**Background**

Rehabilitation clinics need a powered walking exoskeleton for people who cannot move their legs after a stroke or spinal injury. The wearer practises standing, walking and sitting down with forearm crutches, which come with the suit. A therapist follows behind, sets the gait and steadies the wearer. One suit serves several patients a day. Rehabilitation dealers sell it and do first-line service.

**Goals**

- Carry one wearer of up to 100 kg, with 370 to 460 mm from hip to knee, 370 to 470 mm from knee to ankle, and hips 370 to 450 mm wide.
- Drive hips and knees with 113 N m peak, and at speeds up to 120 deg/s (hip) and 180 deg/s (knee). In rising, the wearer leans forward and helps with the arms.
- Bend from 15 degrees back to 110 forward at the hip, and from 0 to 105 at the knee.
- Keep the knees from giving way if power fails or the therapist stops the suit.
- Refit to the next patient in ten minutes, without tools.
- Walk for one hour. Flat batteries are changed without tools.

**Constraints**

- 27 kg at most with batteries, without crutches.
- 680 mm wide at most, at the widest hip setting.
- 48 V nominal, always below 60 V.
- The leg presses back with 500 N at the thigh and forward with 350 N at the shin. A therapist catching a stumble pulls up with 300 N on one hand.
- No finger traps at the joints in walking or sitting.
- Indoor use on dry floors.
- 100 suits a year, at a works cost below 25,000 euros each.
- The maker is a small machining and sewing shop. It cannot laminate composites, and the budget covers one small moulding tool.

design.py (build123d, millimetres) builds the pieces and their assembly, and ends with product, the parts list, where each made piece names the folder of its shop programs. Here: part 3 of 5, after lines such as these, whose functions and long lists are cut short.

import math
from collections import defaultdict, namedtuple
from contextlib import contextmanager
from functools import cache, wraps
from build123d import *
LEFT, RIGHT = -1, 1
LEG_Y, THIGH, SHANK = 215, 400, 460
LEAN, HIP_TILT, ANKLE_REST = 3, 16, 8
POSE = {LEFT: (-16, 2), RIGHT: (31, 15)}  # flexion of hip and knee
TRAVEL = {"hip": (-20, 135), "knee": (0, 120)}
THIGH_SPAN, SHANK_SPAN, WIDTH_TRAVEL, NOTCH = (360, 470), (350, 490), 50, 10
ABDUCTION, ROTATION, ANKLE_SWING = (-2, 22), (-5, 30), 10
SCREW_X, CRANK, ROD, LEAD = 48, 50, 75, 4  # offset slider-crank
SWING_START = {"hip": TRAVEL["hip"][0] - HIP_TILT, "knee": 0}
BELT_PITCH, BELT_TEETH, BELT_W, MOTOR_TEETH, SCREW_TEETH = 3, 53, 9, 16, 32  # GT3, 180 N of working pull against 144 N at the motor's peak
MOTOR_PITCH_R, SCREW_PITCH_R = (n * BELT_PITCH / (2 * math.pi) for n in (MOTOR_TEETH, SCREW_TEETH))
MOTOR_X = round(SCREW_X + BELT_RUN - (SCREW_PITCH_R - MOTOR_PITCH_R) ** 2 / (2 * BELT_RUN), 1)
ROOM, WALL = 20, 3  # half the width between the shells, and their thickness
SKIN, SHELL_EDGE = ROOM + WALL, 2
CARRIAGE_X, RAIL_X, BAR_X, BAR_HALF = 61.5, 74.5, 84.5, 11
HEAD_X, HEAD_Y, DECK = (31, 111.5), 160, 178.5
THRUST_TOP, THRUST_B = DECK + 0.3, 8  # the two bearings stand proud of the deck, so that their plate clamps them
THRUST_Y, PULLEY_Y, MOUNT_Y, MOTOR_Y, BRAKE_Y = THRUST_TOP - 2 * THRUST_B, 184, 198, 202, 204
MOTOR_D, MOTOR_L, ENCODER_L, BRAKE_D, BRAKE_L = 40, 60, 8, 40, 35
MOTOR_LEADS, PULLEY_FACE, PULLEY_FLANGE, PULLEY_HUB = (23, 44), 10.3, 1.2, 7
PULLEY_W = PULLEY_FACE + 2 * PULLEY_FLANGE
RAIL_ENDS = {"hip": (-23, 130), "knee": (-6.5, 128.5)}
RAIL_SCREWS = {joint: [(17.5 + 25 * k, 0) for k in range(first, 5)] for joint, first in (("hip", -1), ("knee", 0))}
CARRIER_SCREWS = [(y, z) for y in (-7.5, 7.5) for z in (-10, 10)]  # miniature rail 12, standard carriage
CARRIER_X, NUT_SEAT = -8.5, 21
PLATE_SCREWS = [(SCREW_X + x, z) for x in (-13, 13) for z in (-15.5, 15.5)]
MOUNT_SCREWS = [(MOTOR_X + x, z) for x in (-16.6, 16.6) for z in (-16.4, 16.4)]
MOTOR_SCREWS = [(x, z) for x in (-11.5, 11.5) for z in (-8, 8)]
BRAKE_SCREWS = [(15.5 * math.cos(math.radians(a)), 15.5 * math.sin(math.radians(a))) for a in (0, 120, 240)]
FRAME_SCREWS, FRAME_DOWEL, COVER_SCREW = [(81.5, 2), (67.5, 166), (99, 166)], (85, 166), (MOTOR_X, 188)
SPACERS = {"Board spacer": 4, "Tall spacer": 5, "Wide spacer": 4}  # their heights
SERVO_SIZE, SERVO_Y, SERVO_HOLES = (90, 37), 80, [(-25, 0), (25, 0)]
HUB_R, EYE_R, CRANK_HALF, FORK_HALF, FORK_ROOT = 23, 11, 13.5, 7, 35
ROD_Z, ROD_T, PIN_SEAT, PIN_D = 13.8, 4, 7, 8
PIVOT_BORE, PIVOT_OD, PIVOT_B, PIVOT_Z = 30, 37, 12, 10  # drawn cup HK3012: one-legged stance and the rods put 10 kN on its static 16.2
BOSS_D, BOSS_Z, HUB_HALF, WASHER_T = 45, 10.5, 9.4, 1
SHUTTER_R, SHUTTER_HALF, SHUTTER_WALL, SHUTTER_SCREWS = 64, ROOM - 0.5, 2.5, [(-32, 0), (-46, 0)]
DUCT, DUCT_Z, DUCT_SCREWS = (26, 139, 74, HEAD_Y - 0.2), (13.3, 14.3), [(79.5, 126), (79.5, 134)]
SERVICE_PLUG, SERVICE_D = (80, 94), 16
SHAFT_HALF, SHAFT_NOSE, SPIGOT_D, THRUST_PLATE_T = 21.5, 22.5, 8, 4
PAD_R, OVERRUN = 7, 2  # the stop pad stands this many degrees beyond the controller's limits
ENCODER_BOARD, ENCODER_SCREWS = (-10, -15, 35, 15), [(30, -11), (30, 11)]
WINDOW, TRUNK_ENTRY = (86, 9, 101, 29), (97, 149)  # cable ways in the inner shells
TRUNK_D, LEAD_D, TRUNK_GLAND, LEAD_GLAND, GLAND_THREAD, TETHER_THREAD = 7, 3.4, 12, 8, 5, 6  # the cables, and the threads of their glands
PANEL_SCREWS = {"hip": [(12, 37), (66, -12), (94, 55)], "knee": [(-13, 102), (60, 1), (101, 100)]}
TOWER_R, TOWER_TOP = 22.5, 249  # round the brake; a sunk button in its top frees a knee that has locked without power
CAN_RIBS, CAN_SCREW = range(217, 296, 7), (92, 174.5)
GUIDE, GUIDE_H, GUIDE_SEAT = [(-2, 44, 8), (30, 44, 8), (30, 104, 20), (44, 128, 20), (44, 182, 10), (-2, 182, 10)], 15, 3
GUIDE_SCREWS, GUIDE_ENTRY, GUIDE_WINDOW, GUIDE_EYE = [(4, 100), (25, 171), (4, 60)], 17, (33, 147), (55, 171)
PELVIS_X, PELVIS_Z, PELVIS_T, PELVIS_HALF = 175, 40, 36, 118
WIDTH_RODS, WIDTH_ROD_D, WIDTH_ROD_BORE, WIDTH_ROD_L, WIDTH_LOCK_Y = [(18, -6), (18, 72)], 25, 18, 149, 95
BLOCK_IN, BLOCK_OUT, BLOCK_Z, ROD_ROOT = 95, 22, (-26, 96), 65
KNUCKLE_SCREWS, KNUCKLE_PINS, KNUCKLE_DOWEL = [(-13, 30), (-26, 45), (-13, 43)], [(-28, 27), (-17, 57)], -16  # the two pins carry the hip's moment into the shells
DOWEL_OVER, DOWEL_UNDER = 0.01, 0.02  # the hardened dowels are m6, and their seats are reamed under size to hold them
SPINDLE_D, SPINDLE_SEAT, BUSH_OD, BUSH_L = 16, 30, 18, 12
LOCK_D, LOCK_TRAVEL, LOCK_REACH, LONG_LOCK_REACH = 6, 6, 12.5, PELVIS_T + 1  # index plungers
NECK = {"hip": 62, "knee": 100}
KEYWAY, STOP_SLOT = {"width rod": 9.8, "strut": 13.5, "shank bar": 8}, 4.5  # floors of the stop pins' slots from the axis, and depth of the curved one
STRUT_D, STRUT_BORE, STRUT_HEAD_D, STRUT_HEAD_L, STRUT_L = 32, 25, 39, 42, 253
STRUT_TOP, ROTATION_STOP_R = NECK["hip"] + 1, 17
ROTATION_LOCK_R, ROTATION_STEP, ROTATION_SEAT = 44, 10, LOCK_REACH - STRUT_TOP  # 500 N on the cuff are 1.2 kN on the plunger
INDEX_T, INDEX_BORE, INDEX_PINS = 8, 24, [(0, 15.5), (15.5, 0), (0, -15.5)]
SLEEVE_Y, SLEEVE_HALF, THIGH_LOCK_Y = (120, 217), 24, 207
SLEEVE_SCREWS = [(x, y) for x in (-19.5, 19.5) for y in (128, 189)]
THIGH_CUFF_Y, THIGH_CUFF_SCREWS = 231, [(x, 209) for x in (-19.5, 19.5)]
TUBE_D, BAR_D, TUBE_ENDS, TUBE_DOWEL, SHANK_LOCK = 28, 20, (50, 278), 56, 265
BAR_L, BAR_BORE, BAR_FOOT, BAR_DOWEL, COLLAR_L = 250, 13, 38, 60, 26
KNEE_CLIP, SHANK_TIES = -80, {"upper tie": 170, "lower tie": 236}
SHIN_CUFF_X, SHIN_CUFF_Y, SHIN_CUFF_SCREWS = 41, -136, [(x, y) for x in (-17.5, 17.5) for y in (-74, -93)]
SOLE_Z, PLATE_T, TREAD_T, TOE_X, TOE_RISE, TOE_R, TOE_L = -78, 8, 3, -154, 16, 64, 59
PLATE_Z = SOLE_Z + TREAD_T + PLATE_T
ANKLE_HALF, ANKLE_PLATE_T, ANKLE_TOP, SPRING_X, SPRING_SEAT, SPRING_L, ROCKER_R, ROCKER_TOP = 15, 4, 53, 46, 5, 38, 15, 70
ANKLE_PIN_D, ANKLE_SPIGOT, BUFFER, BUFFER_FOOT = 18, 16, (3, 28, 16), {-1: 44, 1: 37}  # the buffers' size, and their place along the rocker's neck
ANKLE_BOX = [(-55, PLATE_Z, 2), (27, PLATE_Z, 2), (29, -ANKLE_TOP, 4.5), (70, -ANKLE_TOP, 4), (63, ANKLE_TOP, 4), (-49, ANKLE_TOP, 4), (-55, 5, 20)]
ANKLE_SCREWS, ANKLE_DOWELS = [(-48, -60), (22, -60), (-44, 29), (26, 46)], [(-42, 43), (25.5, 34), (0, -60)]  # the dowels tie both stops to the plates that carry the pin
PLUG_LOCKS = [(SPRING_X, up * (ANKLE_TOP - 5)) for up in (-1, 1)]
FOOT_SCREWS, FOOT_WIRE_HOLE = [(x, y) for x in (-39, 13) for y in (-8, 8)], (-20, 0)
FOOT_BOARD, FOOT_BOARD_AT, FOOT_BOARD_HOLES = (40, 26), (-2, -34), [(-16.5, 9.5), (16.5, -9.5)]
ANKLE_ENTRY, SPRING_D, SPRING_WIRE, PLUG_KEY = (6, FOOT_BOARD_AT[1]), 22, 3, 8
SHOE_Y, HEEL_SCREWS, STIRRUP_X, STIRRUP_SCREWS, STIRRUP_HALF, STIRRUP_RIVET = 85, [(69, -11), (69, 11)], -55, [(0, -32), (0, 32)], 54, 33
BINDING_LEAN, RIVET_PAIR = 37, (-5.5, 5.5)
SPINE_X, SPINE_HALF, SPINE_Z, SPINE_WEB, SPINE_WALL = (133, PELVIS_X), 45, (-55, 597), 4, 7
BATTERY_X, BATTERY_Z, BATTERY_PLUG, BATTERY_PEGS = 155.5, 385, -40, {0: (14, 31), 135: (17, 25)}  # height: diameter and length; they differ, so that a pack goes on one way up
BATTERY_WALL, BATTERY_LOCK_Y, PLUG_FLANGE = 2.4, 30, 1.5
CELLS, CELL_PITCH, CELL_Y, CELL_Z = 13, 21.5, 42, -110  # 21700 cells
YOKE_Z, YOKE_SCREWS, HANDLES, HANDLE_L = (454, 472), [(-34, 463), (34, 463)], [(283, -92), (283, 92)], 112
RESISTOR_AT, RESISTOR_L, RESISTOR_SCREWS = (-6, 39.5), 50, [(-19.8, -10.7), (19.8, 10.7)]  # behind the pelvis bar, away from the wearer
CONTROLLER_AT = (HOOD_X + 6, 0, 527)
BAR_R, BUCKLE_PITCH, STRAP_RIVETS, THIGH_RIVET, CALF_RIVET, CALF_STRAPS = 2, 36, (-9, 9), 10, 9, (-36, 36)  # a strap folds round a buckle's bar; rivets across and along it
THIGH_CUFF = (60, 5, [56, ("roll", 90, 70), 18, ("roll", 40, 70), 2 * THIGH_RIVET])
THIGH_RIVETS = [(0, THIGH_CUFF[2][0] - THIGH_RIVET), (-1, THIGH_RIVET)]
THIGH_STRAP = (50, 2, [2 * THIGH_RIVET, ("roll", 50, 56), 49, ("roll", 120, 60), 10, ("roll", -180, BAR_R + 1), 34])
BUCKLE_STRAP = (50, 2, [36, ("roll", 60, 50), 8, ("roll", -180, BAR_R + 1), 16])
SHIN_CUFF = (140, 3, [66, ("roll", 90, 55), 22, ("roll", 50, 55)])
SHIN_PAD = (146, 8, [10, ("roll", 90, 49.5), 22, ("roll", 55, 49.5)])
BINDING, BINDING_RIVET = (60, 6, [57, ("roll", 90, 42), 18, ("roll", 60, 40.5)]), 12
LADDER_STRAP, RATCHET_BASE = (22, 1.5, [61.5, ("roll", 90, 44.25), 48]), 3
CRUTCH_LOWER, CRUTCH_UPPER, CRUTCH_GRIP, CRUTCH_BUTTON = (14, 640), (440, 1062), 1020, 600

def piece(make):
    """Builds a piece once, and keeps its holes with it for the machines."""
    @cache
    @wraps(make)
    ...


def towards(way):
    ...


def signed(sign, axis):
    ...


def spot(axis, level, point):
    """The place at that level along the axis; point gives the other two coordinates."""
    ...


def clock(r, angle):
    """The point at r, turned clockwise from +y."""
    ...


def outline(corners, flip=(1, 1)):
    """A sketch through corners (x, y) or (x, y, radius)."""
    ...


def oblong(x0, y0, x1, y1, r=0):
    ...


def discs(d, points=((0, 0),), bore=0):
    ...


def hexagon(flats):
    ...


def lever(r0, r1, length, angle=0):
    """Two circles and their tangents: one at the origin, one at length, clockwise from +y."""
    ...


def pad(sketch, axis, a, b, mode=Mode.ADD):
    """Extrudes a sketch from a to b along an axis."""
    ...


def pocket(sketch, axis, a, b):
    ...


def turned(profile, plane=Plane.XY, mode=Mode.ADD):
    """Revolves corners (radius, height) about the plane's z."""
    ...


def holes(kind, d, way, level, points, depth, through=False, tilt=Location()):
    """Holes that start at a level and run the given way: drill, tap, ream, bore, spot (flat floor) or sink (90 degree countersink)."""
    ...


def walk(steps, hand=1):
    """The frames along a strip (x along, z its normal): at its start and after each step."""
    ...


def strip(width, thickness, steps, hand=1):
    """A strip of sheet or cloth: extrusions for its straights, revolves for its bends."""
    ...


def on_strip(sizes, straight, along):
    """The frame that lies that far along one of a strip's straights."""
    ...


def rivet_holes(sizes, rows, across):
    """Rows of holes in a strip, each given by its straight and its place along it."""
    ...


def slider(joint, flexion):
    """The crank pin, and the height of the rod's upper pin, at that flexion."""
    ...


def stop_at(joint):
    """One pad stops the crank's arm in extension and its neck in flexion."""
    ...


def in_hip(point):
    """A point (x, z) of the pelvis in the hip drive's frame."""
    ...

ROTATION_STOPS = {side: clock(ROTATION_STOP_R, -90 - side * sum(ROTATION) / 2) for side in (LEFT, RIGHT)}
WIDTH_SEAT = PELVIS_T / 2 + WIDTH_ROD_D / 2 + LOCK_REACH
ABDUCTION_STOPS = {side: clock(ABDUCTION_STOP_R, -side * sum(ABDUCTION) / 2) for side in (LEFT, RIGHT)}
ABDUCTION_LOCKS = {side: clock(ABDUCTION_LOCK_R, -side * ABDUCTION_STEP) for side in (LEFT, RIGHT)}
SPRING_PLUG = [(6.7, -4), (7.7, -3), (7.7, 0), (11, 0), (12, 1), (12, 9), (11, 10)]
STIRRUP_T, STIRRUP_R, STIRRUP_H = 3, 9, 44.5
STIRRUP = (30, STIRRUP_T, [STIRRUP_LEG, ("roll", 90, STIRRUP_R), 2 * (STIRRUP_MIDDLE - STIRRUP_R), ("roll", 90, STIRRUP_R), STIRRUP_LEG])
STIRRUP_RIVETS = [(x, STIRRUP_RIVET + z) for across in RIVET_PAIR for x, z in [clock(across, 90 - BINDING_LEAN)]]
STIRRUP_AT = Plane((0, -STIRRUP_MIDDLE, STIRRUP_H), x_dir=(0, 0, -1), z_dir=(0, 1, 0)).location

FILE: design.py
# ================================================================ bought parts
HEADS = {"ISO4762": {2.5: (4.5, 2.5, 2), 3: (5.5, 3, 2.5), 6: (10, 6, 5)}, "ISO7380": {3: (5.7, 1.65, 2), 4: (7.6, 2.2, 2.5), 5: (9.5, 2.75, 3), 6: (10.5, 3.3, 4), 8: (14, 4.4, 5)},
         "ISO10642": {4: (8.96, 2.48, 2.5), 5: (11.2, 3.1, 3)}, "TAPPING": {2.2: (4.2, 1.8, 1.5), 3.5: (6.6, 2.9, 2.5)}, "ISO4026": {3: (3, 0, 1.5)}}  # diameter, height, key


@cache
def make_screw(standard, d, length):
    across, high, socket = HEADS[standard][d]
    r, big = d / 2, across / 2
    head = {"ISO4762": [(r, 0), (big, 0), (big, high, 0.3), (0, high)], "ISO10642": [(r, -high), (big, 0), (0, 0)], "ISO4026": [(r, 0), (0, 0)]}.get(
        standard, [(r, 0), (big, 0), (big, 0.2 * high), (0.8 * big, 0.65 * high), (0.45 * big, high), (0, high)])
    with BuildPart() as screw:
        turned([(0, -length), (0.78 * r, -length), (r, 0.12 * d - length), *head])
        pocket(hexagon(socket), "Z", head[-1][1] - 0.35 * d, head[-1][1])
    return screw.part


@cache
def make_ring(bore, d, length):
    """Dowels, bushes, spacers, magnets, pads and bearing rings."""
    with BuildPart() as ring:
        pad(discs(d, bore=bore), "Z", 0, length)
    return ring.part


@cache
def make_hard_dowel(d, length):
    with BuildPart() as pin:
        pad(discs(d + DOWEL_OVER), "Z", 0, length)
        chamfer(pin.edges().filter_by(GeomType.CIRCLE), 0.4)
    return pin.part


@cache
def make_flanged_bush(bore, length):
    with BuildPart() as bush:
        turned([(bore / 2 + 0.01, -1), (bore / 2 + 4, -1), (bore / 2 + 4, 0), (bore / 2 + 1, 0), (bore / 2 + 1, length), (bore / 2 + 0.01, length)])
    return bush.part


@cache
def make_gland(d, cable, reach=GLAND_THREAD, boot=0):
    """Its thread runs into the wall, and its cap squeezes the cable; body, seal and cap are drawn as one."""
    r, top = d / 2 + 1, d + 5
    tail = [(r - 0.5, top), (cable / 2 + 1, top + boot)] if boot else []
    with BuildPart() as gland:
        turned([(0, -reach), (d / 2, -reach), (d / 2, top - 4), (r, top - 4), (r, top - 1), *(tail or [(r - 2, top)]), (0, top + boot)])
        for z0, z1 in ((0, 2.5), (4.5, top - 3)):
            pad(hexagon(d + 3), "Z", z0, z1)
        pocket(discs(cable), "Z", -reach, top + boot)
    return gland.part


@cache
def make_service_plug():
    r = SERVICE_D / 2
    with BuildPart() as plug:
        turned([(0, 1), (r - 1.2, 1), (r - 1.2, -WALL - 1.5), (r - 0.4, -WALL - 1.5), (r + 0.3, -WALL), (r, -WALL), (r, 0), (r + 4, 0), (r + 4, 3.5, 3), (0, 3.5)])
    return plug.part


@cache
def make_nut(d, flats, height):
    face, corner, edge = 0.47 * flats, 0.58 * flats, flats / 16
    with BuildPart() as nut:
        pad(hexagon(flats), "Z", 0, height)
        turned([(d / 2, 0), (face, 0), (corner, edge), (corner, height - edge), (face, height), (d / 2, height)], mode=Mode.INTERSECT)
    return nut.part


@piece
def make_rail(joint):
    with BuildPart() as rail:
        pad(oblong(RAIL_X - 8, -6, RAIL_X, 6), "Y", *RAIL_ENDS[joint])
        pocket(discs(2, [(RAIL_X - 5.5, -6), (RAIL_X - 5.5, 6)]), "Y", *RAIL_ENDS[joint])
        holes("drill", 3.5, "+X", RAIL_X - 8, RAIL_SCREWS[joint], 8, True)
        holes("spot", 6, "+X", RAIL_X - 8, RAIL_SCREWS[joint], 4.5)
    return rail.part


@piece
def make_carriage():
    with BuildPart() as carriage:
        pad(oblong(0, -13.5, 10, 13.5), "Y", -10.85, 10.85)
        pad(oblong(0.5, -13, 10, 13), "Y", -17.35, 17.35)
        pocket(oblong(4.95, -6.05, 10, 6.05), "Y", -18, 18)
        pad(discs(1.9, [(7.5, -6), (7.5, 6)]), "Y", -10.85, 10.85)  # the rows of balls
        holes("spot", 3, "+X", 0, CARRIER_SCREWS, 3.8)
    return carriage.part


SCREW_END, SCREW_COLLAR, SCREW_FLAT, SCREW_TOP = 4, THRUST_Y - 3, PULLEY_Y + PULLEY_W, BRAKE_Y + 13
UPRIGHT = Plane((0, 0, 0), x_dir=(1, 0, 0), z_dir=(0, 1, 0))


@cache
def make_ball_screw():
    with BuildPart() as screw:
        turned([(0, SCREW_END), (5.4, SCREW_END), (6, SCREW_END + 0.6), (6, SCREW_COLLAR), (7, SCREW_COLLAR), (7, THRUST_Y), (5, THRUST_Y), (5, PULLEY_Y), (4, PULLEY_Y), (4, SCREW_TOP), (0, SCREW_TOP)])
        pocket(oblong(-5, -5, -3.5, 5), "Z", SCREW_FLAT, SCREW_TOP)  # flat for the pulley's set screw, and for the hub of a knee's brake
    return screw.part


@cache
def make_ball_nut():
    with BuildPart() as nut:
        turned([(6.05, -5.5), (10, -5.5), (10, 0), (12.75, 0), (12.75, 24), (12, 24.7), (6.05, 24.7)])
    return nut.part


@piece
def make_pulley(teeth, bore):
    r = teeth * BELT_PITCH / (2 * math.pi) - 0.38
    with BuildPart() as pulley:
        pad(discs(2 * r), "Z", PULLEY_FLANGE, PULLEY_W - PULLEY_FLANGE)
        pocket(discs(1.9, [clock(r - 0.3, 360 * k / teeth) for k in range(teeth)]), "Z", 0, PULLEY_W)
        for z in (0, PULLEY_W - PULLEY_FLANGE):
            pad(discs(2 * r + 4), "Z", z, z + PULLEY_FLANGE)
        pad(discs(bore + 7), "Z", PULLEY_W, PULLEY_W + PULLEY_HUB)
        pocket(discs(bore), "Z", 0, PULLEY_W + PULLEY_HUB)
        pocket(discs(3, [(0, PULLEY_W + PULLEY_HUB / 2)]), "X", -10, 0)
    return pulley.part


@cache
def make_belt():
    with BuildPart() as belt:  # the teeth are left off
        pad(lever(SCREW_PITCH_R + 0.8, MOTOR_PITCH_R + 0.8, MOTOR_X - SCREW_X, 90), "Z", -BELT_W / 2, BELT_W / 2)
        pocket(lever(SCREW_PITCH_R - 0.37, MOTOR_PITCH_R - 0.37, MOTOR_X - SCREW_X, 90), "Z", -BELT_W / 2, BELT_W / 2)
    return belt.part


@piece
def make_motor_stator():
    with BuildPart() as stator:
        turned([(3.03, -2), (7.99, -2), (7.99, 0), (MOTOR_D / 2, 0), (MOTOR_D / 2, MOTOR_L), (3.03, MOTOR_L), (3.03, MOTOR_L - 7), (10.5, MOTOR_L - 7), (10.5, 8), (3.03, 8)])
        pad(oblong(18, -6.5, MOTOR_LEADS[0] + 2, 6.5, 1.5), "Z", MOTOR_LEADS[1], MOTOR_L)  # the leads leave this boss
        holes("spot", 3, "+Z", 0, MOTOR_SCREWS, 5.5)
    return stator.part


@cache
def make_motor_rotor():
    foot, tail = PULLEY_Y - PULLEY_HUB - MOTOR_Y, MOTOR_L + ENCODER_L - 1
    with BuildPart() as rotor:
        turned([(0, foot), (3, foot), (3, 8.1), (10, 8.1), (10, MOTOR_L - 7.1), (3, MOTOR_L - 7.1), (3, tail), (0, tail)])
        pocket(oblong(-4, -4, -2.5, 4), "Z", foot, foot + PULLEY_HUB)
    return rotor.part


@piece
def make_motor_encoder():
    with BuildPart() as encoder:
        pad(discs(MOTOR_D, bore=7), "Z", 0, ENCODER_L)
    return encoder.part


@piece
def make_brake():
    release = TOWER_TOP - 1 - BRAKE_Y
    with BuildPart() as brake:
        turned([(7, 0), (BRAKE_D / 2, 0), (BRAKE_D / 2, BRAKE_L), (7, BRAKE_L), (7, 11.1), (13.5, 11.1), (13.5, 2.9), (7, 2.9)])
        turned([(0, BRAKE_L - 2), (8, BRAKE_L - 2), (8, BRAKE_L + 2), (5, BRAKE_L + 2), (5, release, 1), (0, release)])  # the hand release is drawn as one with the brake
        holes("drill", 2.7, "+Z", 0, BRAKE_SCREWS, BRAKE_L, True)
    return brake.part


@cache
def make_brake_disc():
    with BuildPart() as disc:
        turned([(4, 1), (6.5, 1), (6.5, 3), (13, 3), (13, 11), (6.5, 11), (6.5, 13), (4, 13)])  # the hub and both discs are drawn as one
        pad(oblong(-5, -2.5, -3.5, 2.5), "Z", 1, 13)
    return disc.part


@cache
def make_lock_body(reach):
    with BuildPart() as body:
        pad(discs(10), "Z", 0.5 - reach, 0)
        pad(hexagon(13), "Z", 0, 4)
        pocket(discs(LOCK_D + 0.02), "Z", -reach, 4)
    return body.part


@cache
def make_lock_pin(reach):
    r, tip = LOCK_D / 2 - 0.02, 0.5 - reach - LOCK_TRAVEL
    with BuildPart() as pin:
        turned([(0, tip), (r - 0.5, tip), (r, tip + 0.5), (r, 4), (6, 4), (6, 6), (8, 8), (8, 12, 2), (0, 12)])
    return pin.part


@cache
def make_cable_clip():
    with BuildPart() as clip:
        pad(oblong(-4.5, 0, 9, 2), "Y", -4.5, 4.5)
        pad(discs(LEAD_D + 2.4, [(9, LEAD_D / 2 + 1.25)]), "Y", -4.5, 4.5)
        pocket(discs(LEAD_D, [(9, LEAD_D / 2 + 1.25)]), "Y", -4.5, 4.5)
        pocket(discs(4.3), "Z", 0, 2)
    return clip.part


SENSORS = {"Toe sensor": -135, "Heel sensor": 45}


@cache
def make_foot_sensor(x):
    length = math.hypot(x - FOOT_WIRE_HOLE[0], SHOE_Y)
    with BuildPart() as foil:
        pad(discs(32, [(0, length)]), "Z", -0.3, 0)
        pad(outline([(-1.4, 1.6), (1.4, 1.6), (4, 20), (4, length), (-4, length), (-4, 20)]), "Z", -0.3, 0)
    return foil.part


@cache
def make_buckle(webbing, end):
    """The socket (-1) or the tongue of a side-release buckle, each with the bar for its strap."""
    w, bar, mouth = webbing / 2 + 4, BUCKLE_PITCH / 2, 10
    with BuildPart() as buckle:
        pad(oblong(-end * mouth if end < 0 else mouth, -w, end * (bar + 3), w, 2), "Z", -4, 4)
        chamfer(buckle.edges().filter_by(Plane.XY), 0.8)
        pocket(oblong(end * (bar - 5), 3.7 - w, end * (bar + 4), w - 3.7), "Z", -4, 4)
        pad(discs(2 * BAR_R - 0.1, [(end * bar, 0)]), "Y", 1 - w, w - 1)
        for side in (-1, 1):
            if end < 0:
                pocket(outline([(-8, 0), (mouth, 0), (mouth, w - 2), (2, w - 2), (2, w), (-8, w)], (1, side)), "Z", -2.5, 2.5)
            else:
                pad(outline([(-7, w - 5), (mouth, w - 5), (mouth, w - 2.2), (2, w - 2.2), (2, w - 0.2), (-2, w - 0.2), (-7, w - 3)], (1, side)), "Z", -2.3, 2.3)
    return buckle.part


@cache
def make_ladder_lock():  # the webbing that it adjusts is drawn as one with the shoulder strap
    with BuildPart() as slide:
        pad(oblong(-14, -16, 14, 16, 4), "Z", 0, 5)
        fillet(slide.edges().group_by(Axis.Z)[-1], 1.5)
        for x in (-10, -2.5, 5):
            pocket(oblong(x, -12.5, x + 5, 12.5), "Z", 0, 5)
    return slide.part


@cache
def make_ratchet_buckle():  # base, pawl and lever are drawn as one
    with BuildPart() as buckle:
        pad(outline([(-20, 0), (9, 0), (9, 12, 3), (-4, 18, 5), (-30, 20, 1), (-30, 17, 1), (-20, 12)]), "Y", -14, 14)
        pocket(oblong(-30, -11.2, 9, 11.2), "Z", RATCHET_BASE, RATCHET_BASE + 2.8)
        pocket(oblong(0, -10, 9, 10), "Z", 9, 20)
        holes("drill", 4.2, "+Z", 0, [(0, 0)], RATCHET_BASE, True)
        holes("spot", 9.4, "-Z", 20, [(0, 0)], 21 - RATCHET_BASE)
    return buckle.part


@piece
def make_ladder_strap():
    width, _, (leg, (_, _, r), free) = LADDER_STRAP
    teeth = [(leg + x, r + z) for a in range(160, 93, -4) for x, z in (clock(r + 2, a + 0.6), clock(r + 0.5, a))] + [(leg + r + x, r + z + dz) for z in range(0, free - 5, 3) for x, dz in ((2, -0.5), (0.5, 0))]
    with BuildPart() as ladder:
        strip(*LADDER_STRAP)
        pad(outline([*teeth, (leg + r, teeth[-1][1]), *((leg + x, r + z) for a in range(90, 163, 8) for x, z in [clock(r, a)])]), "Y", 3 - width / 2, width / 2 - 3)
        rivet_holes(LADDER_STRAP, [(0, BINDING_RIVET)], RIVET_PAIR)
    return ladder.part


@cache
def make_d_ring():
    with BuildPart() as ring:
        path = outline([(0, -23, 3), (24, -23, 20), (24, 23, 20), (0, 23, 3)]).wire()
        sweep(Plane(path @ 0, z_dir=path % 0) * discs(4.4), path)
    return ring.part


@cache
def make_handle_grip():
    with BuildPart() as grip:
        turned([(10.97, 0), (18, 0), (18, 4), (15, 7), (16.5, 55, 200), (15, HANDLE_L - 6), (18, HANDLE_L - 3), (18, HANDLE_L + 3, 3), (0, HANDLE_L + 3), (0, HANDLE_L), (10.97, HANDLE_L)])
    return grip.part


@cache
def make_cell_pack():
    with BuildPart() as pack:
        pad(discs(21.2, [(0, CELL_Z + k * CELL_PITCH) for k in range(CELLS)]), "Y", CELL_Y, CELL_Y + 70)
        for k in range(CELLS - 1):  # nickel strips, at alternate ends
            y = CELL_Y - 0.3 if k % 2 else CELL_Y + 70
            pad(oblong(-4, CELL_Z + k * CELL_PITCH, 4, CELL_Z + (k + 1) * CELL_PITCH), "Y", y, y + 0.3)
    return pack.part


@cache
def make_battery_connector(pins):
    with BuildPart() as connector:
        pad(discs(15.9), "Z", 0, 10)
        pad(discs(18.6), "Z", 0, PLUG_FLANGE)
        if pins:  # shrouded, as the other pack keeps them live
            pad(discs(13.4, bore=12), "Z", -8, 0)
        else:
            pocket(discs(13.8, bore=11.6), "Z", 0, 8.5)
        pad(discs(3.5, [(0, -3.5), (0, 3.5)]), "Z", *((-7, 0) if pins else (0, 8)), Mode.ADD if pins else Mode.SUBTRACT)
    return connector.part


@cache
def make_panel_button(mushroom):  # body and plunger are drawn as one
    head = [(10, 5), (7, 5), (7, 11), (12, 12), (12, 20, 4), (0, 20)] if mushroom else [(10, 1), (9, 2), (6, 2), (6, 3), (0, 3)]
    with BuildPart() as button:
        turned([(0, -24), (8, -24), (8, 0), (10, 0), *head])
    return button.part


@cache
def make_brake_resistor():
    with BuildPart() as resistor:
        pad(oblong(-RESISTOR_L / 2, -14.5, RESISTOR_L / 2, 14.5), "Z", 0, 2)
        pad(oblong(-7.5, 0, 7.5, 16, 2), "X", -RESISTOR_L / 2, RESISTOR_L / 2)
        pocket(discs(3.2, RESISTOR_SCREWS), "Z", 0, 2)
    return resistor.part


@cache
def make_key_switch():
    with BuildPart() as switch:
        pad(oblong(-3, -3, 3, 3), "Z", 0, 3.5)
        pocket(discs(3.55), "Z", 1.5, 3.5)
    return switch.part


@cache
def make_touchscreen():
    with BuildPart() as screen:
        pad(oblong(-60.5, -38, 60.5, 38), "Z", 0, 5)
    return screen.part


@cache
def make_ferrule():
    with BuildPart() as ferrule:
        turned([(0, 0), (23, 0, 3), (23, 9), (18, 13), (22, 17), (18, 21), (22, 25), (20, 72, 4), (8.75, 72), (8.75, CRUTCH_LOWER[0]), (0, CRUTCH_LOWER[0])])
    return ferrule.part


@cache
def make_snap_button():
    with BuildPart() as button:
        pad(outline([(-5.6, 6), (-5.6, -8), (0, -42), (5.6, -8), (5.6, 6), (5.1, 6), (5.1, -8), (0, -39), (-5.1, -8), (-5.1, 6)]), "Y", -4.1, 4.1)
        for side in (-1, 1):
            pad(discs(8), "X", side * 5.4, side * 14)
    return button.part


@cache
def make_rivet(grip):
    with BuildPart() as rivet:
        turned([(0, 2.4), (3.5, 2.4, 2.3), (3.5, 0), (2, 0), (2, -grip), (3.5, -grip), (3.5, -grip - 2.4, 2.3), (0, -grip - 2.4)])
    return rivet.part


@cache
def make_flat_rivet(grip):
    with BuildPart() as rivet:
        turned([(0, 1), (4.5, 1, 0.8), (4.5, 0), (2, 0), (2, -grip), (4.5, -grip), (4.5, -grip - 1, 0.8), (0, -grip - 1)])
    return rivet.part


# ================================================================ where each copy stands, what moves with it, and the order of assembly
# Threads in metal get medium thread-locker, and dowels (m6 in H7, listed as pressed) retaining compound; neither is listed as a join
# Straps are riveted or sewn at their roots and drawn shut; the wrap and the calf straps close with their loop pile on hook tape
PLACES, BODIES = defaultdict(list), defaultdict(list, torso=[])
JOINS, JOINTS, STOPS, LOOPS, COUPLES, DRIVES, SPRINGS, ORDER = [], [], [], [], [], [], [], [[]]
FITTED = {}  # the copies that the wiring names
SCREW_NAMES = {"Cap screw": "ISO4762", "Button screw": "ISO7380", "Countersunk screw": "ISO10642", "Set screw": "ISO4026", "Tapping screw": "TAPPING", "Dowel": "ISO2338"}
SIDES = {LEFT: "left", RIGHT: "right"}


def limb(torso, side):
    """The frames of thigh, shank and foot."""
    thigh = torso * Pos(0, side * LEG_Y, 0) * Rot(0, POSE[side][0], 0)
    shank = thigh * Pos(0, 0, -THIGH) * Rot(0, -POSE[side][1], 0)
    return thigh, shank, shank * Pos(0, 0, -SHANK) * Rot(0, ANKLE_REST, 0)


HIP_Z = TOE_R + PLATE_T + TREAD_T - (limb(Rot(0, -LEAN, 0), LEFT)[2] * Pos(TOE_X, 0, PLATE_Z + TOE_R)).position.Z
TORSO = Pos(0, 0, HIP_Z) * Rot(0, -LEAN, 0)
PELVIS = TORSO * Pos(PELVIS_X, 0, PELVIS_Z)
HANDSET = TORSO * Pos(CONTROLLER_AT) * Plane.YZ.location
LIMBS = {side: limb(TORSO, side) for side in SIDES}
DRIVE_FRAMES = {**{(side, "hip"): TORSO * Pos(0, side * LEG_Y, 0) * Rot(0, HIP_TILT, 0) * Plane.XZ.location for side in SIDES},
                **{(side, "knee"): LIMBS[side][0] * Plane((0, 0, -THIGH), x_dir=(-1, 0, 0), z_dir=(0, 1, 0)).location for side in SIDES}}
BATTERY_FRAMES = {side: TORSO * Pos(BATTERY_X, side * SPINE_HALF, BATTERY_Z) * Rot(0, 0, 90 - 90 * side) for side in SIDES}


def point(frame, *at):
    return [round(v, 3) for v in (frame * Pos(*at)).position]

def heading(frame, way):
    return [round(v, 6) for v in ((frame * Pos(towards(way) if isinstance(way, str) else Vector(way))).position - frame.position).normalized()]


def facing(frame, way, level, at=(0, 0)):
    """A frame at that level whose z runs the given way."""
    return frame * Plane(spot(way[1], level, at), z_dir=towards(way)).location


def against(way):
    return {"+": "-", "-": "+"}[way[0]] + way[1]


def put(name, at, body, onto=None, by="press"):
    PLACES[name].append(at)
    copy = f"{name}-{len(PLACES[name])}"
    BODIES[body].append(copy)
    if onto:
        JOINS.append([copy, onto, by])
    return copy


def step(copies, frame=None, way=None, travel=50, **more):
    ORDER[-1].append({"put": [copies] if isinstance(copies, str) else copies, **({"from": heading(frame, way), "travel": travel} if way else {}), **more})
    return copies


@contextmanager
def group(name, frame=None, way=None, travel=50, **more):
    """What is built on the bench, and then put in as one."""
    ORDER.append([])
    yield
    steps = ORDER.pop()
    ORDER[-1].append({"group": name, "steps": steps})
    step("@" + name, frame, way, travel, **more)


def fasten(name, frame, way, level, points, body):
    """Screws whose heads bear at that level and whose shanks run the given way."""
    return step([put(name, facing(frame, against(way), level, at), body) for at in points], frame, against(way), float(name.rpartition("x")[2]) + 2)


def dowel(size, frame, way, level, at, body, into):
    """A pin whose near end lies at that level, pressed in the given way."""
    return step(put(f"Dowel {size}", facing(frame, way, level, at), body, into), frame, against(way), float(size.partition("x")[2]) + 1)


def hinge(name, on, moves, frame, axis, at=(0, 0, 0), kind="hinge", **more):
    JOINTS.append({"name": name, "type": kind, "on": on, "moves": moves, "at": point(frame, *at), "axis": heading(frame, axis), **more})


def lock(name, frame, way, level, at, body, kind="Lock"):
    """An index plunger; it is pulled to free the setting of that name."""
    seat = facing(frame, against(way), level, at)
    copies = step([put(f"{kind} body", seat, body), put(f"{kind} pin", seat, f"{name} lock")], seat, "+Z", 36)
    hinge(f"{name} lock", body, f"{name} lock", seat, "+Z", kind="slide", range=[0, LOCK_TRAVEL], holds_by=copies)
    FITTED[name] = copies[0]
    return copies[1]


def setting(name, kind, on, moves, frame, axis, span, pin, notched, stop):
    """A joint that is set by hand and held by an index plunger; stop names the pair that ends its travel."""
    hinge(name, on, moves, frame, axis, kind=kind, range=list(span), after={f"{name} lock": LOCK_TRAVEL}, holds_by=[pin, notched])
    STOPS.extend({"joint": name, "at": end, "between": stop} for end in span)


def mount_board(name, frame, screws, body, spacer="Board spacer", screw="Button screw M3x10"):
    """A board on spacers; the frame lies on the face that carries it."""
    step([put(spacer, frame * Pos(*at), body) for at in screws], frame, "+Z", 10)
    step(put(name, frame * Pos(0, 0, SPACERS[spacer]), body), frame, "+Z", 45)
    fasten(screw, frame, "-Z", SPACERS[spacer] + 1.6, screws, body)


def gland(name, kind, frame, way, level, at, body):
    """A cable gland that stands out of a wall the given way."""
    FITTED[name] = step(put(f"{kind} gland", facing(frame, way, level, at), body), frame, way, 10)


def rivet(name, seats, body, cloth):
    """Rivets that are set through a strap; their heads lie on the seats."""
    step([put(name, seat, body, cloth, "stake") for seat in seats], seats[0], "-Z", 14)


def buckle(name, sizes, start, body):
    """Both halves, shut, with the socket's bar in the fold of that strap."""
    at = start * walk(sizes[2])[-3] * Pos(BUCKLE_PITCH / 2, 0, -BAR_R - sizes[1] / 2)
    socket = put(name, at, body)
    return step([socket, put(f"{name} tongue", at, body, socket, "snap")])


def drive(side, joint, base, link):
    """Motor, belt, ball screw, carrier, rods and crank between two shells. Gives the crank, and the knuckle or sleeve that the shells clamp."""
    frame, name, hand = DRIVE_FRAMES[side, joint], f"{SIDES[side]} {joint}", SIDES[side].title()
    flexion, (least, most) = POSE[side][joint == "knee"], TRAVEL[joint]
    out = side if joint == "knee" else -side
    eye, height = slider(joint, flexion)
    nut, screw, rotor = (f"{name} {part}" for part in ("nut", "screw", "rotor"))
    on_screw, on_motor = (frame * Pos(x, 0, 0) * UPRIGHT.location for x in (SCREW_X, MOTOR_X))
    swung = frame * Rot(0, 0, least - flexion - SWING_START[joint])

    bar = FITTED[name] = step(put({"hip": "Hip drive frame", "knee": "Drive frame"}[joint], frame, base))
    step(put(f"{joint.title()} rail", frame, base), frame, "-X")
    fasten("Cap screw M3x10", frame, "+X", RAIL_X - 3.5, RAIL_SCREWS[joint], base)
    step(put("Carriage", frame * Pos(CARRIAGE_X, height, 0), nut), frame, "-Y", 160)
    with group(f"{name} ball screw", frame, "-Y", 230):
        carrier = step(put("Nut carrier", frame * Pos(SCREW_X, height, 0), nut))
        ball_screw, ball_nut = step([put("Ball screw", on_screw, screw), put("Ball nut", on_screw * Pos(0, 0, height + NUT_SEAT), nut)], frame, "+Y", 140)
    fasten("Cap screw M3x25", frame * Pos(0, height, 0), "+X", SCREW_X + CARRIER_X, CARRIER_SCREWS, nut)
    for y in (THRUST_Y, THRUST_Y + THRUST_B):
        step([put("Screw bearing outer ring", on_screw * Pos(0, 0, y), base), put("Screw bearing inner ring", on_screw * Pos(0, 0, y), screw)], frame, "+Y")
    step(put("Lock nut", on_screw * Pos(0, 0, THRUST_TOP), screw), frame, "+Y", 30)
    step(put("Bearing plate", on_screw * Pos(0, 0, THRUST_TOP), base), frame, "+Y", 30)
    fasten("Button screw M3x10", frame, "-Y", THRUST_TOP + THRUST_PLATE_T, PLATE_SCREWS[2 * (joint == "knee"):], base)
    wheel = step(put("Screw pulley", on_screw * Pos(0, 0, PULLEY_Y), screw), frame, "+Y", 25)
    fasten("Set screw M3x4", frame, "+X", SCREW_X - 7.5, [(SCREW_FLAT + PULLEY_HUB / 2, 0)], screw)
    with group(f"{name} motor", frame, "+Y", 40):
        face = on_motor * Pos(0, 0, MOTOR_Y)
        step(put("Motor mount", frame * Pos(MOTOR_X, DECK, 0), base))
        motor = step([put("Motor stator", face, base), put(f"{joint.title()} motor rotor", face, rotor), put("Motor encoder", face * Pos(0, 0, MOTOR_L), base)], frame, "+Y", 30)
        fasten("Button screw M3x8", frame * Pos(MOTOR_X, 0, 0), "+Y", MOUNT_Y, MOTOR_SCREWS, base)
        pinion = step(put("Motor pulley", on_motor * Pos(0, 0, PULLEY_Y + PULLEY_W) * Rot(180, 0, 0), rotor), frame, "-Y", 25)
        fasten("Set screw M3x4", frame, "+X", MOTOR_X - 6.5, [(PULLEY_Y - PULLEY_HUB / 2, 0)], rotor)
    belt = step(put("Belt", on_screw * Pos(0, 0, PULLEY_Y + PULLEY_W / 2), base), in_place="threaded")  # endless: it is looped over both pulleys while the mount is loose
    fasten("Cap screw M3x30", frame, "-Y", MOTOR_Y, MOUNT_SCREWS, base)
    if joint == "knee":  # the brake holds the screw itself, so the knee locks even if the belt fails
        seat = on_screw * Pos(0, 0, BRAKE_Y)
        step(put("Brake mount", on_screw, base), frame, "+Y", 40)
        fasten("Cap screw M3x30", frame, "-Y", BRAKE_Y - 3.2, PLATE_SCREWS[:2], base)
        step([put("Knee brake", seat, base), put("Knee brake disc", seat, screw)], frame, "+Y", 15)  # the hub floats on the screw's flat
        fasten("Cap screw M2.5x40", seat, "-Z", BRAKE_L, BRAKE_SCREWS, base)
        step(put(f"{hand} wire duct", frame, base), frame, signed(out, "Z"), 15)
        fasten("Button screw M3x8", frame, signed(-out, "Z"), out * DUCT_Z[1], DUCT_SCREWS, base)
    mount_board("Servo board", frame * Pos(BAR_X, SERVO_Y, 0) * Plane.YZ.location, SERVO_HOLES, base)

    with group(f"{name} crank", frame, "-Y", 90):
        crank = step(put(f"{joint.title()} crank", swung, link))
        shaft = step(put("Joint shaft", swung, link, crank), frame, "+Z")
        plug = step(put("Magnet plug", facing(swung, signed(-out, "Z"), 0), link, shaft, "glue"), frame, signed(-out, "Z"), 10)
        step(put("Encoder magnet", facing(swung, signed(out, "Z"), -out * SHAFT_NOSE), link, plug, "glue"), frame, signed(-out, "Z"), 10)
        step(put(f"{joint.title()} shutter", swung, link), swung, (1, -1, 0), 30)
        fasten("Button screw M3x8", swung, "-X", HUB_R + SHUTTER_WALL, SHUTTER_SCREWS, link)
    lean = lambda at: -math.degrees(math.asin((SCREW_X - slider(joint, at)[0][0]) / ROD))
    along_rod, swing = frame * Pos(*eye) * Rot(0, 0, lean(flexion)), [lean(at) - lean(flexion) for at in range(least - OVERRUN, most + OVERRUN + 1)]
    for up in (-1, 1):
        low = along_rod * Pos(0, 0, ROD_Z if up > 0 else -ROD_Z - ROD_T)
        body = f"{name} {'outer' if up == out else 'inner'} rod"
        with group(body, frame, signed(up, "Z"), 20):
            rod = step(put("Rod", low, body))
            step([put("Rod bush", low * Pos(0, y, 0), body, rod) for y in (0, ROD)], frame, "+Z", 10)
        step([put("Rod pin", facing(along_rod, signed(up, "Z"), up * CRANK_HALF, (0, y)), owner, into) for y, owner, into in ((0, link, crank), (ROD, nut, carrier))], frame, signed(up, "Z"), 15)
        hinge(body, nut, body, along_rod, "+Z", (0, ROD, up * (ROD_Z + ROD_T / 2)), range=[math.floor(min(swing)), math.ceil(max(swing))])
        LOOPS.append({"between": [body, link], "at": point(along_rod, 0, 0, up * (ROD_Z + ROD_T / 2)), "axis": heading(frame, "+Z")})

    dowel("5x45", frame, "+Z", -22.5, FRAME_DOWEL, base, bar)
    for up, which in ((-out, "inner"), (out, "outer")):
        inward, face = signed(-up, "Z"), up * SKIN
        with group(f"{name} {which} shell", frame, against(inward), 30):
            half = step(put(f"{hand} {which} {joint} shell", frame, base))
            step(put("Pivot bearing outer ring", facing(frame, against(inward), up * PIVOT_Z), base, half), frame, inward, 25)
            step(put("Thrust washer", facing(frame, inward, up * BOSS_Z), base), frame, inward, 15)  # greased; it centres on the cup's rim
        fasten("Button screw M5x12", frame, inward, face, FRAME_SCREWS, base)
        if which == "inner":
            post = step(put("Stop pin", frame * Pos(*stop_at(joint)), base), frame, inward)
            if joint == "hip":
                block = step(put("Knuckle", PELVIS * Pos(0, side * LEG_Y, 0), base), frame, inward)
                for at in KNUCKLE_PINS:
                    dowel("12x50", frame, inward, up * 25, in_hip(at), base, block)
            else:
                block = step(put("Thigh sleeve", frame, base), frame, inward)
        fasten(*(("Button screw M6x16", frame, inward, face, [in_hip(at) for at in KNUCKLE_SCREWS]) if joint == "hip" else ("Button screw M5x12", frame, inward, face, SLEEVE_SCREWS)), base)
        if which == "inner":
            step(put("Stop pad", frame * Pos(*stop_at(joint), -CRANK_HALF), base, post), frame, inward)
            sensing = frame * Rot(90 - 90 * up, 0, 0) * Pos(0, 0, SKIN)
            step(put("Encoder board", sensing, base), sensing, "+Z", 10)
            fasten("Button screw M3x4", sensing, "-Z", 1, ENCODER_SCREWS, base)
            if joint == "hip":
                gland(f"{name} gland", "Trunk", frame, against(inward), face, TRUNK_ENTRY, base)
    step(put("Service plug", facing(frame, signed(out, "Z"), out * SKIN, SERVICE_PLUG), base, half, "snap"), frame, signed(out, "Z"), 10)
    step(put(f"{hand} {joint} panel", frame, base), frame, signed(-out, "Z"), 20)
    fasten("Button screw M3x6", frame, signed(out, "Z"), -out * (SKIN + 3), PANEL_SCREWS[joint], base)

    hinge(name, base, link, frame, "-Z", range=[least - flexion, most - flexion])
    hinge(nut, base, nut, frame, "+Y", (SCREW_X, height, 0), "slide", range=[round(slider(joint, end)[1] - height + slack, 1) for end, slack in ((most, -0.5), (least, 0.5))])
    hinge(screw, base, screw, on_screw, "+Z", (0, 0, THRUST_Y))
    hinge(rotor, base, rotor, on_motor, "+Z", (0, 0, MOTOR_Y))
    COUPLES.append({"follows": screw, "drive": nut, "ratio": -360 / LEAD, "between": [ball_screw, ball_nut], "unit": True})
    COUPLES.append({"follows": rotor, "drive": screw, "between": [pinion, wheel], "belt": belt})
    # Rising from a chair asks up to 170 N m of a knee: as in the clinic, the wearer leans forward and lifts a third of it with the arms.
    DRIVES.append({"joint": name, "by": motor[:2], "rated": 33, "peak": 113, "speed": {"hip": 120, "knee": 180}[joint], "brake": joint == "knee"})
    return crank, block


def motor_cover(side, joint, body):
    frame = DRIVE_FRAMES[side, joint]
    step(put(f"{joint.title()} motor cover", frame, body), frame, "+Y", 160)
    screw, level, at = {"hip": ("Button screw M3x8", SKIN, COVER_SCREW), "knee": ("Button screw M3x10", SKIN + 2.5, CAN_SCREW)}[joint]
    for up in (-1, 1):
        fasten(screw, frame, signed(-up, "Z"), up * level, [at], body)


def foot_and_ankle(side, bar_body):
    """Sole, binding and the sprung ankle, up to the shank's bar. Gives the bar."""
    word, frame = SIDES[side], LIMBS[side][2]
    body, upright, shoe = f"{word} foot", LIMBS[side][1] * Pos(0, 0, -SHANK), frame * Pos(0, -side * SHOE_Y, PLATE_Z)
    plate = step(put(f"{word.title()} foot plate", frame, body))
    with group(f"{word} ankle", frame, "+Z", 30):
        box, buffers = step(put("Ankle frame", frame, body)), {}
        for at in ANKLE_DOWELS:
            dowel("6x36", frame, "-Y", 18, at, body, box)
        for end, height in BUFFER_FOOT.items():
            seat = frame * Rot(0, end * ANKLE_SWING - ANKLE_REST, 0) * Pos(end * (ROCKER_R + 0.05 + BUFFER[0] / 2) - BUFFER[0] / 2, 0, height) * Plane.YZ.location
            buffers[-end * ANKLE_SWING] = step(put("Ankle buffer", seat, body, box, "glue"), seat, "+Y", 25)
        with group(f"{word} ankle board", frame, "+Y", 30):
            step(put("Ankle board plate", frame * Pos(0, ANKLE_HALF + ANKLE_PLATE_T, 0) * Plane.XZ.location, body))
            mount_board("Foot board", frame * Pos(FOOT_BOARD_AT[0], ANKLE_HALF, FOOT_BOARD_AT[1]) * Plane.XZ.location, FOOT_BOARD_HOLES, body, "Tall spacer")
        fasten("Button screw M4x10", frame, "-Y", ANKLE_HALF + ANKLE_PLATE_T, ANKLE_SCREWS, body)
        step(put("Ankle pin", facing(frame, "+Y", 0), body), frame, "-Y", 40)
        with group(f"{word} rocker", frame, "-Y", 45):
            rocker = step(put("Ankle rocker", upright, bar_body))
            for up in (-1, 1):
                step(put("Ankle bush", facing(frame, signed(-up, "Y"), up * (ANKLE_HALF - 1.1)), bar_body, rocker), frame, signed(up, "Y"), 15)
            dowel("12x20", frame, "-Z", 10, (SPRING_X, 0), bar_body, rocker)
            bar = step(put("Shank bar", upright * Pos(0, 0, BAR_FOOT) * Rot(0, 0, side * 90), bar_body), upright, "+Z")
            dowel("6x26", upright, "-Y", 13, (0, BAR_DOWEL), bar_body, rocker)
        for up in (-1, 1):
            way = signed(up, "Z")
            spring = step(put("Ankle spring", facing(frame, way, up * SPRING_SEAT, (SPRING_X, 0)), body), frame, way)
            step(put("Spring plug", facing(frame, way, up * (SPRING_SEAT + SPRING_L), (SPRING_X, 0)), body), frame, way, 16)
            SPRINGS.append({"copy": spring, "from": [body, point(frame, SPRING_X, 0, up * (SPRING_SEAT + SPRING_L))], "to": [bar_body, point(frame, SPRING_X, 0, up * SPRING_SEAT)]})
        step([put("Plug lock", facing(frame, signed(side, "Y"), side * (SPRING_PLUG[4][0] + 4), at), body) for at in PLUG_LOCKS], frame, signed(side, "Y"), 10)
        gland(f"{word} ankle gland", "Lead", frame, "-X", ANKLE_BOX[0][0], ANKLE_ENTRY, body)
    fasten("Countersunk screw M5x16", frame, "+Z", PLATE_Z - PLATE_T, FOOT_SCREWS, body)
    step(put("Heel stop", shoe * Pos(HEEL_SCREWS[0][0], 0, 0), body), frame, "+Z")
    fasten("Countersunk screw M4x16", shoe, "+Z", -PLATE_T, HEEL_SCREWS, body)
    for sensor, x in SENSORS.items():
        turn = math.degrees(math.atan2(FOOT_WIRE_HOLE[0] - x, -side * SHOE_Y))
        step(put(sensor, frame * Pos(*FOOT_WIRE_HOLE, PLATE_Z - PLATE_T) * Rot(0, 0, turn), body, plate, "glue"), frame, "-Z", 10)
    step(put("Ankle plate", frame * Pos(0, -ANKLE_HALF, 0) * Plane.XZ.location, body), frame, "-Y", 15)
    fasten("Button screw M4x10", frame, "+Y", -ANKLE_HALF - ANKLE_PLATE_T, ANKLE_SCREWS, body)
    instep = shoe * Pos(STIRRUP_X, 0, 0)
    step(put("Stirrup", instep * STIRRUP_AT, body), frame, "+Z")
    fasten("Countersunk screw M4x10", instep, "-Z", STIRRUP[1], STIRRUP_SCREWS, body)
    arch = lambda up, t: instep * Pos(0, up * (STIRRUP_HALF - t / 2), STIRRUP_RIVET) * Rot(0, -BINDING_LEAN, 0) * Plane((0, 0, -BINDING_RIVET), x_dir=(0, 0, 1), z_dir=(0, -up, 0)).location
    seats = lambda up: [facing(instep, signed(up, "Y"), up * (STIRRUP_HALF + STIRRUP_T), at) for at in STIRRUP_RIVETS]
    with group(f"{word} binding", frame, "+Z", 60):  # the pad and its buckle hang on the stirrup's inner leg, the ladder strap on the outer
        binding = step(put("Binding", arch(-side, BINDING[1]), body))
        crown = arch(-side, BINDING[1]) * on_strip(BINDING, 2, BINDING[2][2] / 2) * Rot(180, 0, 0) * Pos(0, 0, BINDING[1] / 2)
        step(put("Ratchet buckle", crown, body), crown, "+Z", 20)
        rivet("Buckle rivet", [crown * Pos(0, 0, RATCHET_BASE - 1)], body, binding)
    rivet("Stirrup rivet", seats(-side), body, binding)
    rivet("Rivet", seats(side), body, step(put("Ladder strap", arch(side, LADDER_STRAP[1]), body), in_place="threaded"))
    step(put(f"{word.title()} tread", frame, body, plate, "glue"), frame, "-Z", 30)
    hinge(f"{word} ankle", bar_body, body, frame, "+Y", range=[-ANKLE_SWING, ANKLE_SWING])
    STOPS.extend({"joint": f"{word} ankle", "at": end, "between": [rocker, buffer]} for end, buffer in buffers.items())
    return bar


def cuff_frame(frame, side, x, inward, z, forward):
    """The start of a strip that runs along x and curls toward the wearer's leg."""
    return frame * Plane((x, -side * inward, z), x_dir=(forward, 0, 0), z_dir=(0, -side, 0)).location


def clip_frame(side):
    """The foot lead's clip, behind the knee crank's neck."""
    return LIMBS[side][1] * Plane((HUB_R, 0, KNEE_CLIP), x_dir=(0, -side, 0), z_dir=(1, 0, 0)).location


def leg(side, pelvis_bar):
    word, (thigh, shank, _) = SIDES[side], LIMBS[side]
    slide, hip, neck, upper, lower, calf, bar_body = (f"{word} {part}" for part in ("width slide", "hip housing", "hip crank", "upper thigh", "knee housing", "upper shank", "lower shank"))
    pivot, inward, outward = PELVIS * Pos(0, side * LEG_Y, 0), signed(-side, "Y"), signed(side, "Y")

    with group(slide, PELVIS, outward, 130):
        block = step(put(f"{word.title()} width block", pivot, slide))
        for way, level in (("+X", 0), ("-X", PELVIS_T)):
            step(put("Spindle bush", facing(pivot, way, level), slide, block), pivot, against(way), 20)
        abduction_stop = dowel("6x16", pivot, "+X", -4, ABDUCTION_STOPS[side], slide, block)
        rods = step([put("Width rod", pivot * Plane((x, -side * ROD_ROOT, z), x_dir=(1, 0, 0), z_dir=(0, -side, 0)).location, slide) for x, z in WIDTH_RODS], pivot, inward)
        fasten("Cap screw M6x16", pivot, inward, -side * (ROD_ROOT - 8), WIDTH_RODS, slide)
    stop = dowel("4x8", PELVIS, "+X", 0, (side * WIDTH_LOCK_Y, WIDTH_RODS[0][1]), "torso", pelvis_bar)
    pin = lock(f"{word} width", PELVIS, "-X", WIDTH_SEAT, (side * WIDTH_LOCK_Y, WIDTH_RODS[1][1]), "torso")
    setting(f"{word} width", "slide", "torso", slide, pivot, outward, (0, WIDTH_TRAVEL), pin, rods[1], [stop, rods[0]])

    with group(f"{word} leg", path=[[8 * v for v in heading(pivot, "-X")], [260 * v for v in heading(pivot, outward)]]):
        with group(f"{word} thigh"):
            hip_crank, knuckle = drive(side, "hip", hip, neck)
            motor_cover(side, "hip", hip)
            stop = dowel("5x16", thigh * Plane.XZ.location, "+Y", -NECK["hip"] - 4, ROTATION_STOPS[side], neck, hip_crank)
            head = thigh * Pos(0, 0, -STRUT_TOP)
            with group(upper, thigh, "-Z", 20):
                strut = step(put("Thigh strut", head, upper))
                index = step(put("Index plate", head * Pos(0, 0, -INDEX_T / 2) * Rot(90 + 90 * side, 0, 0) * Pos(0, 0, -INDEX_T / 2), upper, strut, "glue"), head, "+Z", 15)
                for at in INDEX_PINS:
                    JOINS.append([dowel("4x16", head, "-Z", -0.3, at, upper, strut), index, "press"])
                for way, level, travel in (("-Z", 0, 20), ("+Z", -PELVIS_T, STRUT_L)):
                    step(put("Spindle bush", facing(head, way, level), upper, strut), head, against(way), travel)
            step(put("Rotation spindle", thigh * Pos(0, 0, SPINDLE_SEAT - NECK["hip"]) * Rot(180, 0, 0), neck), thigh, "-Z", 300)
            dowel("6x26", thigh, inward, side * 13, (0, SPINDLE_SEAT / 2 - NECK["hip"]), neck, hip_crank)
            pin = lock(f"{word} rotation", thigh, "-Z", ROTATION_SEAT, (-ROTATION_LOCK_R, 0), neck)
            setting(f"{word} rotation", "hinge", neck, upper, head, signed(-side, "Z"), ROTATION, pin, index, [stop, index])
        knee = DRIVE_FRAMES[side, "knee"]
        with group(lower, thigh, "-Z", 150):
            knee_crank, sleeve = drive(side, "knee", lower, calf)
            motor_cover(side, "knee", lower)
        stop = dowel("4x6", knee, "-Z", ROOM - 0.2, (0, THIGH_LOCK_Y), lower, sleeve)
        pin = lock(f"{word} thigh length", knee, "+X", -STRUT_D / 2 - LOCK_REACH, (THIGH_LOCK_Y, 0), lower)
        setting(f"{word} thigh length", "slide", upper, lower, head, "-Z", [end - THIGH for end in THIGH_SPAN], pin, strut, [stop, strut])
        step(put(f"{word.title()} cable guide", knee, lower), knee, signed(side, "Z"), 20)
        fasten("Button screw M3x6", knee, signed(-side, "Z"), side * (SKIN + GUIDE_SEAT), GUIDE_SCREWS, lower)

        sideways = shank * Rot(0, 0, side * 90)
        tube = step(put("Shank tube", sideways, calf, knee_crank, "glue"), shank, "-Z", 60)
        dowel("6x36", shank, inward, side * 18, (0, -TUBE_DOWEL), calf, knee_crank)
        collar = step(put("Shank collar", sideways * Pos(0, 0, -SHANK_LOCK), calf, tube, "glue"), shank, "-Z", 30)
        clip = clip_frame(side)
        step(put("Cable clip", clip, calf), clip, "+Z", 30)
        fasten("Button screw M4x10", clip, "-Z", 2, [(0, 0)], calf)
        with group(f"{word} foot", shank, "-Z", 120):
            bar = foot_and_ankle(side, bar_body)
        stop = dowel("4x12", sideways, "+X", -KEYWAY["shank bar"] - 12.2, (0, -SHANK_LOCK), calf, collar)
        pin = lock(f"{word} shank length", sideways, "-X", BAR_D / 2 + LOCK_REACH, (0, -SHANK_LOCK), calf)
        setting(f"{word} shank length", "slide", calf, bar_body, shank, "-Z", [end - SHANK for end in SHANK_SPAN], pin, bar, [stop, bar])

        level = THIGH_CUFF_Y - THIGH
        start = cuff_frame(thigh, side, -THIGH_CUFF[2][0] / 2, ROOM + THIGH_CUFF[1] / 2, level, 1)
        step(put("Thigh cuff", start, lower), thigh, inward, 30)
        fasten("Countersunk screw M5x12", knee, signed(side, "Z"), -side * (ROOM + THIGH_CUFF[1]), THIGH_CUFF_SCREWS, lower)
        lining = Pos(0, 0, (THIGH_CUFF[1] + THIGH_STRAP[1]) / 2)
        roots = [start * walk(THIGH_CUFF[2])[1] * lining * Rot(0, 0, 180), start * on_strip(THIGH_CUFF, -1, 0) * lining]
        with group(f"{word} thigh straps", thigh, "-Z", 70):
            halves = buckle("Thigh buckle", BUCKLE_STRAP, roots[0], lower)
            straps = [step(put(name, root, lower, half, "sew"), in_place="threaded") for name, root, half in zip(("Buckle strap", "Thigh strap"), roots, (halves[0], None))]  # the long one is pulled tight round the tongue's bar
        for row, strap in zip(THIGH_RIVETS, straps):
            rivet("Strap rivet", [start * on_strip(THIGH_CUFF, *row) * Pos(0, y, -THIGH_CUFF[1] / 2) * Rot(180, 0, 0) for y in STRAP_RIVETS], lower, strap)
        start = cuff_frame(shank, side, SHIN_CUFF_X, 19.5, SHIN_CUFF_Y, -1)
        cuff = step(put("Shin cuff", start, calf), shank, inward, 30)
        fasten("Countersunk screw M4x10", shank, outward, -side * 21, SHIN_CUFF_SCREWS, calf)
        step(put("Shin pad", start * Pos(SHIN_CUFF[2][0] - SHIN_PAD[2][0], 0, 5.5), calf, cuff, "glue"), shank, (1, -side * 0.3, 0), 40)
        for y in CALF_STRAPS:
            step(put("Cuff tape", start * on_strip(SHIN_CUFF, 2, 0) * Pos(0, y, -2), calf, cuff, "glue"), shank, "-X", 20)
            strap = step(put("Calf strap", start * walk([SHIN_CUFF[2][0], ("roll", 30, 55)])[-1] * Pos(-5, y, -4.5), calf), in_place="wound")  # laid round the leg by hand
            rivet("Strap rivet", [start * Pos(CALF_RIVET, y + across, -SHIN_CUFF[1] / 2) * Rot(180, 0, 0) for across in STRAP_RIVETS], calf, strap)
            front = start * on_strip(SHIN_CUFF, 2, 11) * Pos(0, y, -6.5) * Rot(180, 0, 0)
            step(put("Strap tab", front, calf, strap, "sew"), front, "+Z", 20)
    step(put("Abduction spindle", pivot * Plane((-1 - SPINDLE_SEAT, 0, 0), x_dir=(0, 1, 0), z_dir=(1, 0, 0)).location, hip), pivot, "+X", 80)
    dowel("6x36", pivot, inward, side * 18, (KNUCKLE_DOWEL, 0), hip, knuckle)
    pin = lock(f"{word} abduction", pivot, "-X", PELVIS_T, ABDUCTION_LOCKS[side], slide, "Long lock")
    setting(f"{word} abduction", "hinge", slide, hip, pivot, signed(side, "X"), ABDUCTION, pin, knuckle, [abduction_stop, knuckle])


def on_back(x, y=0, z=0):
    return TORSO * Pos(x, y, z) * Plane.YZ.location
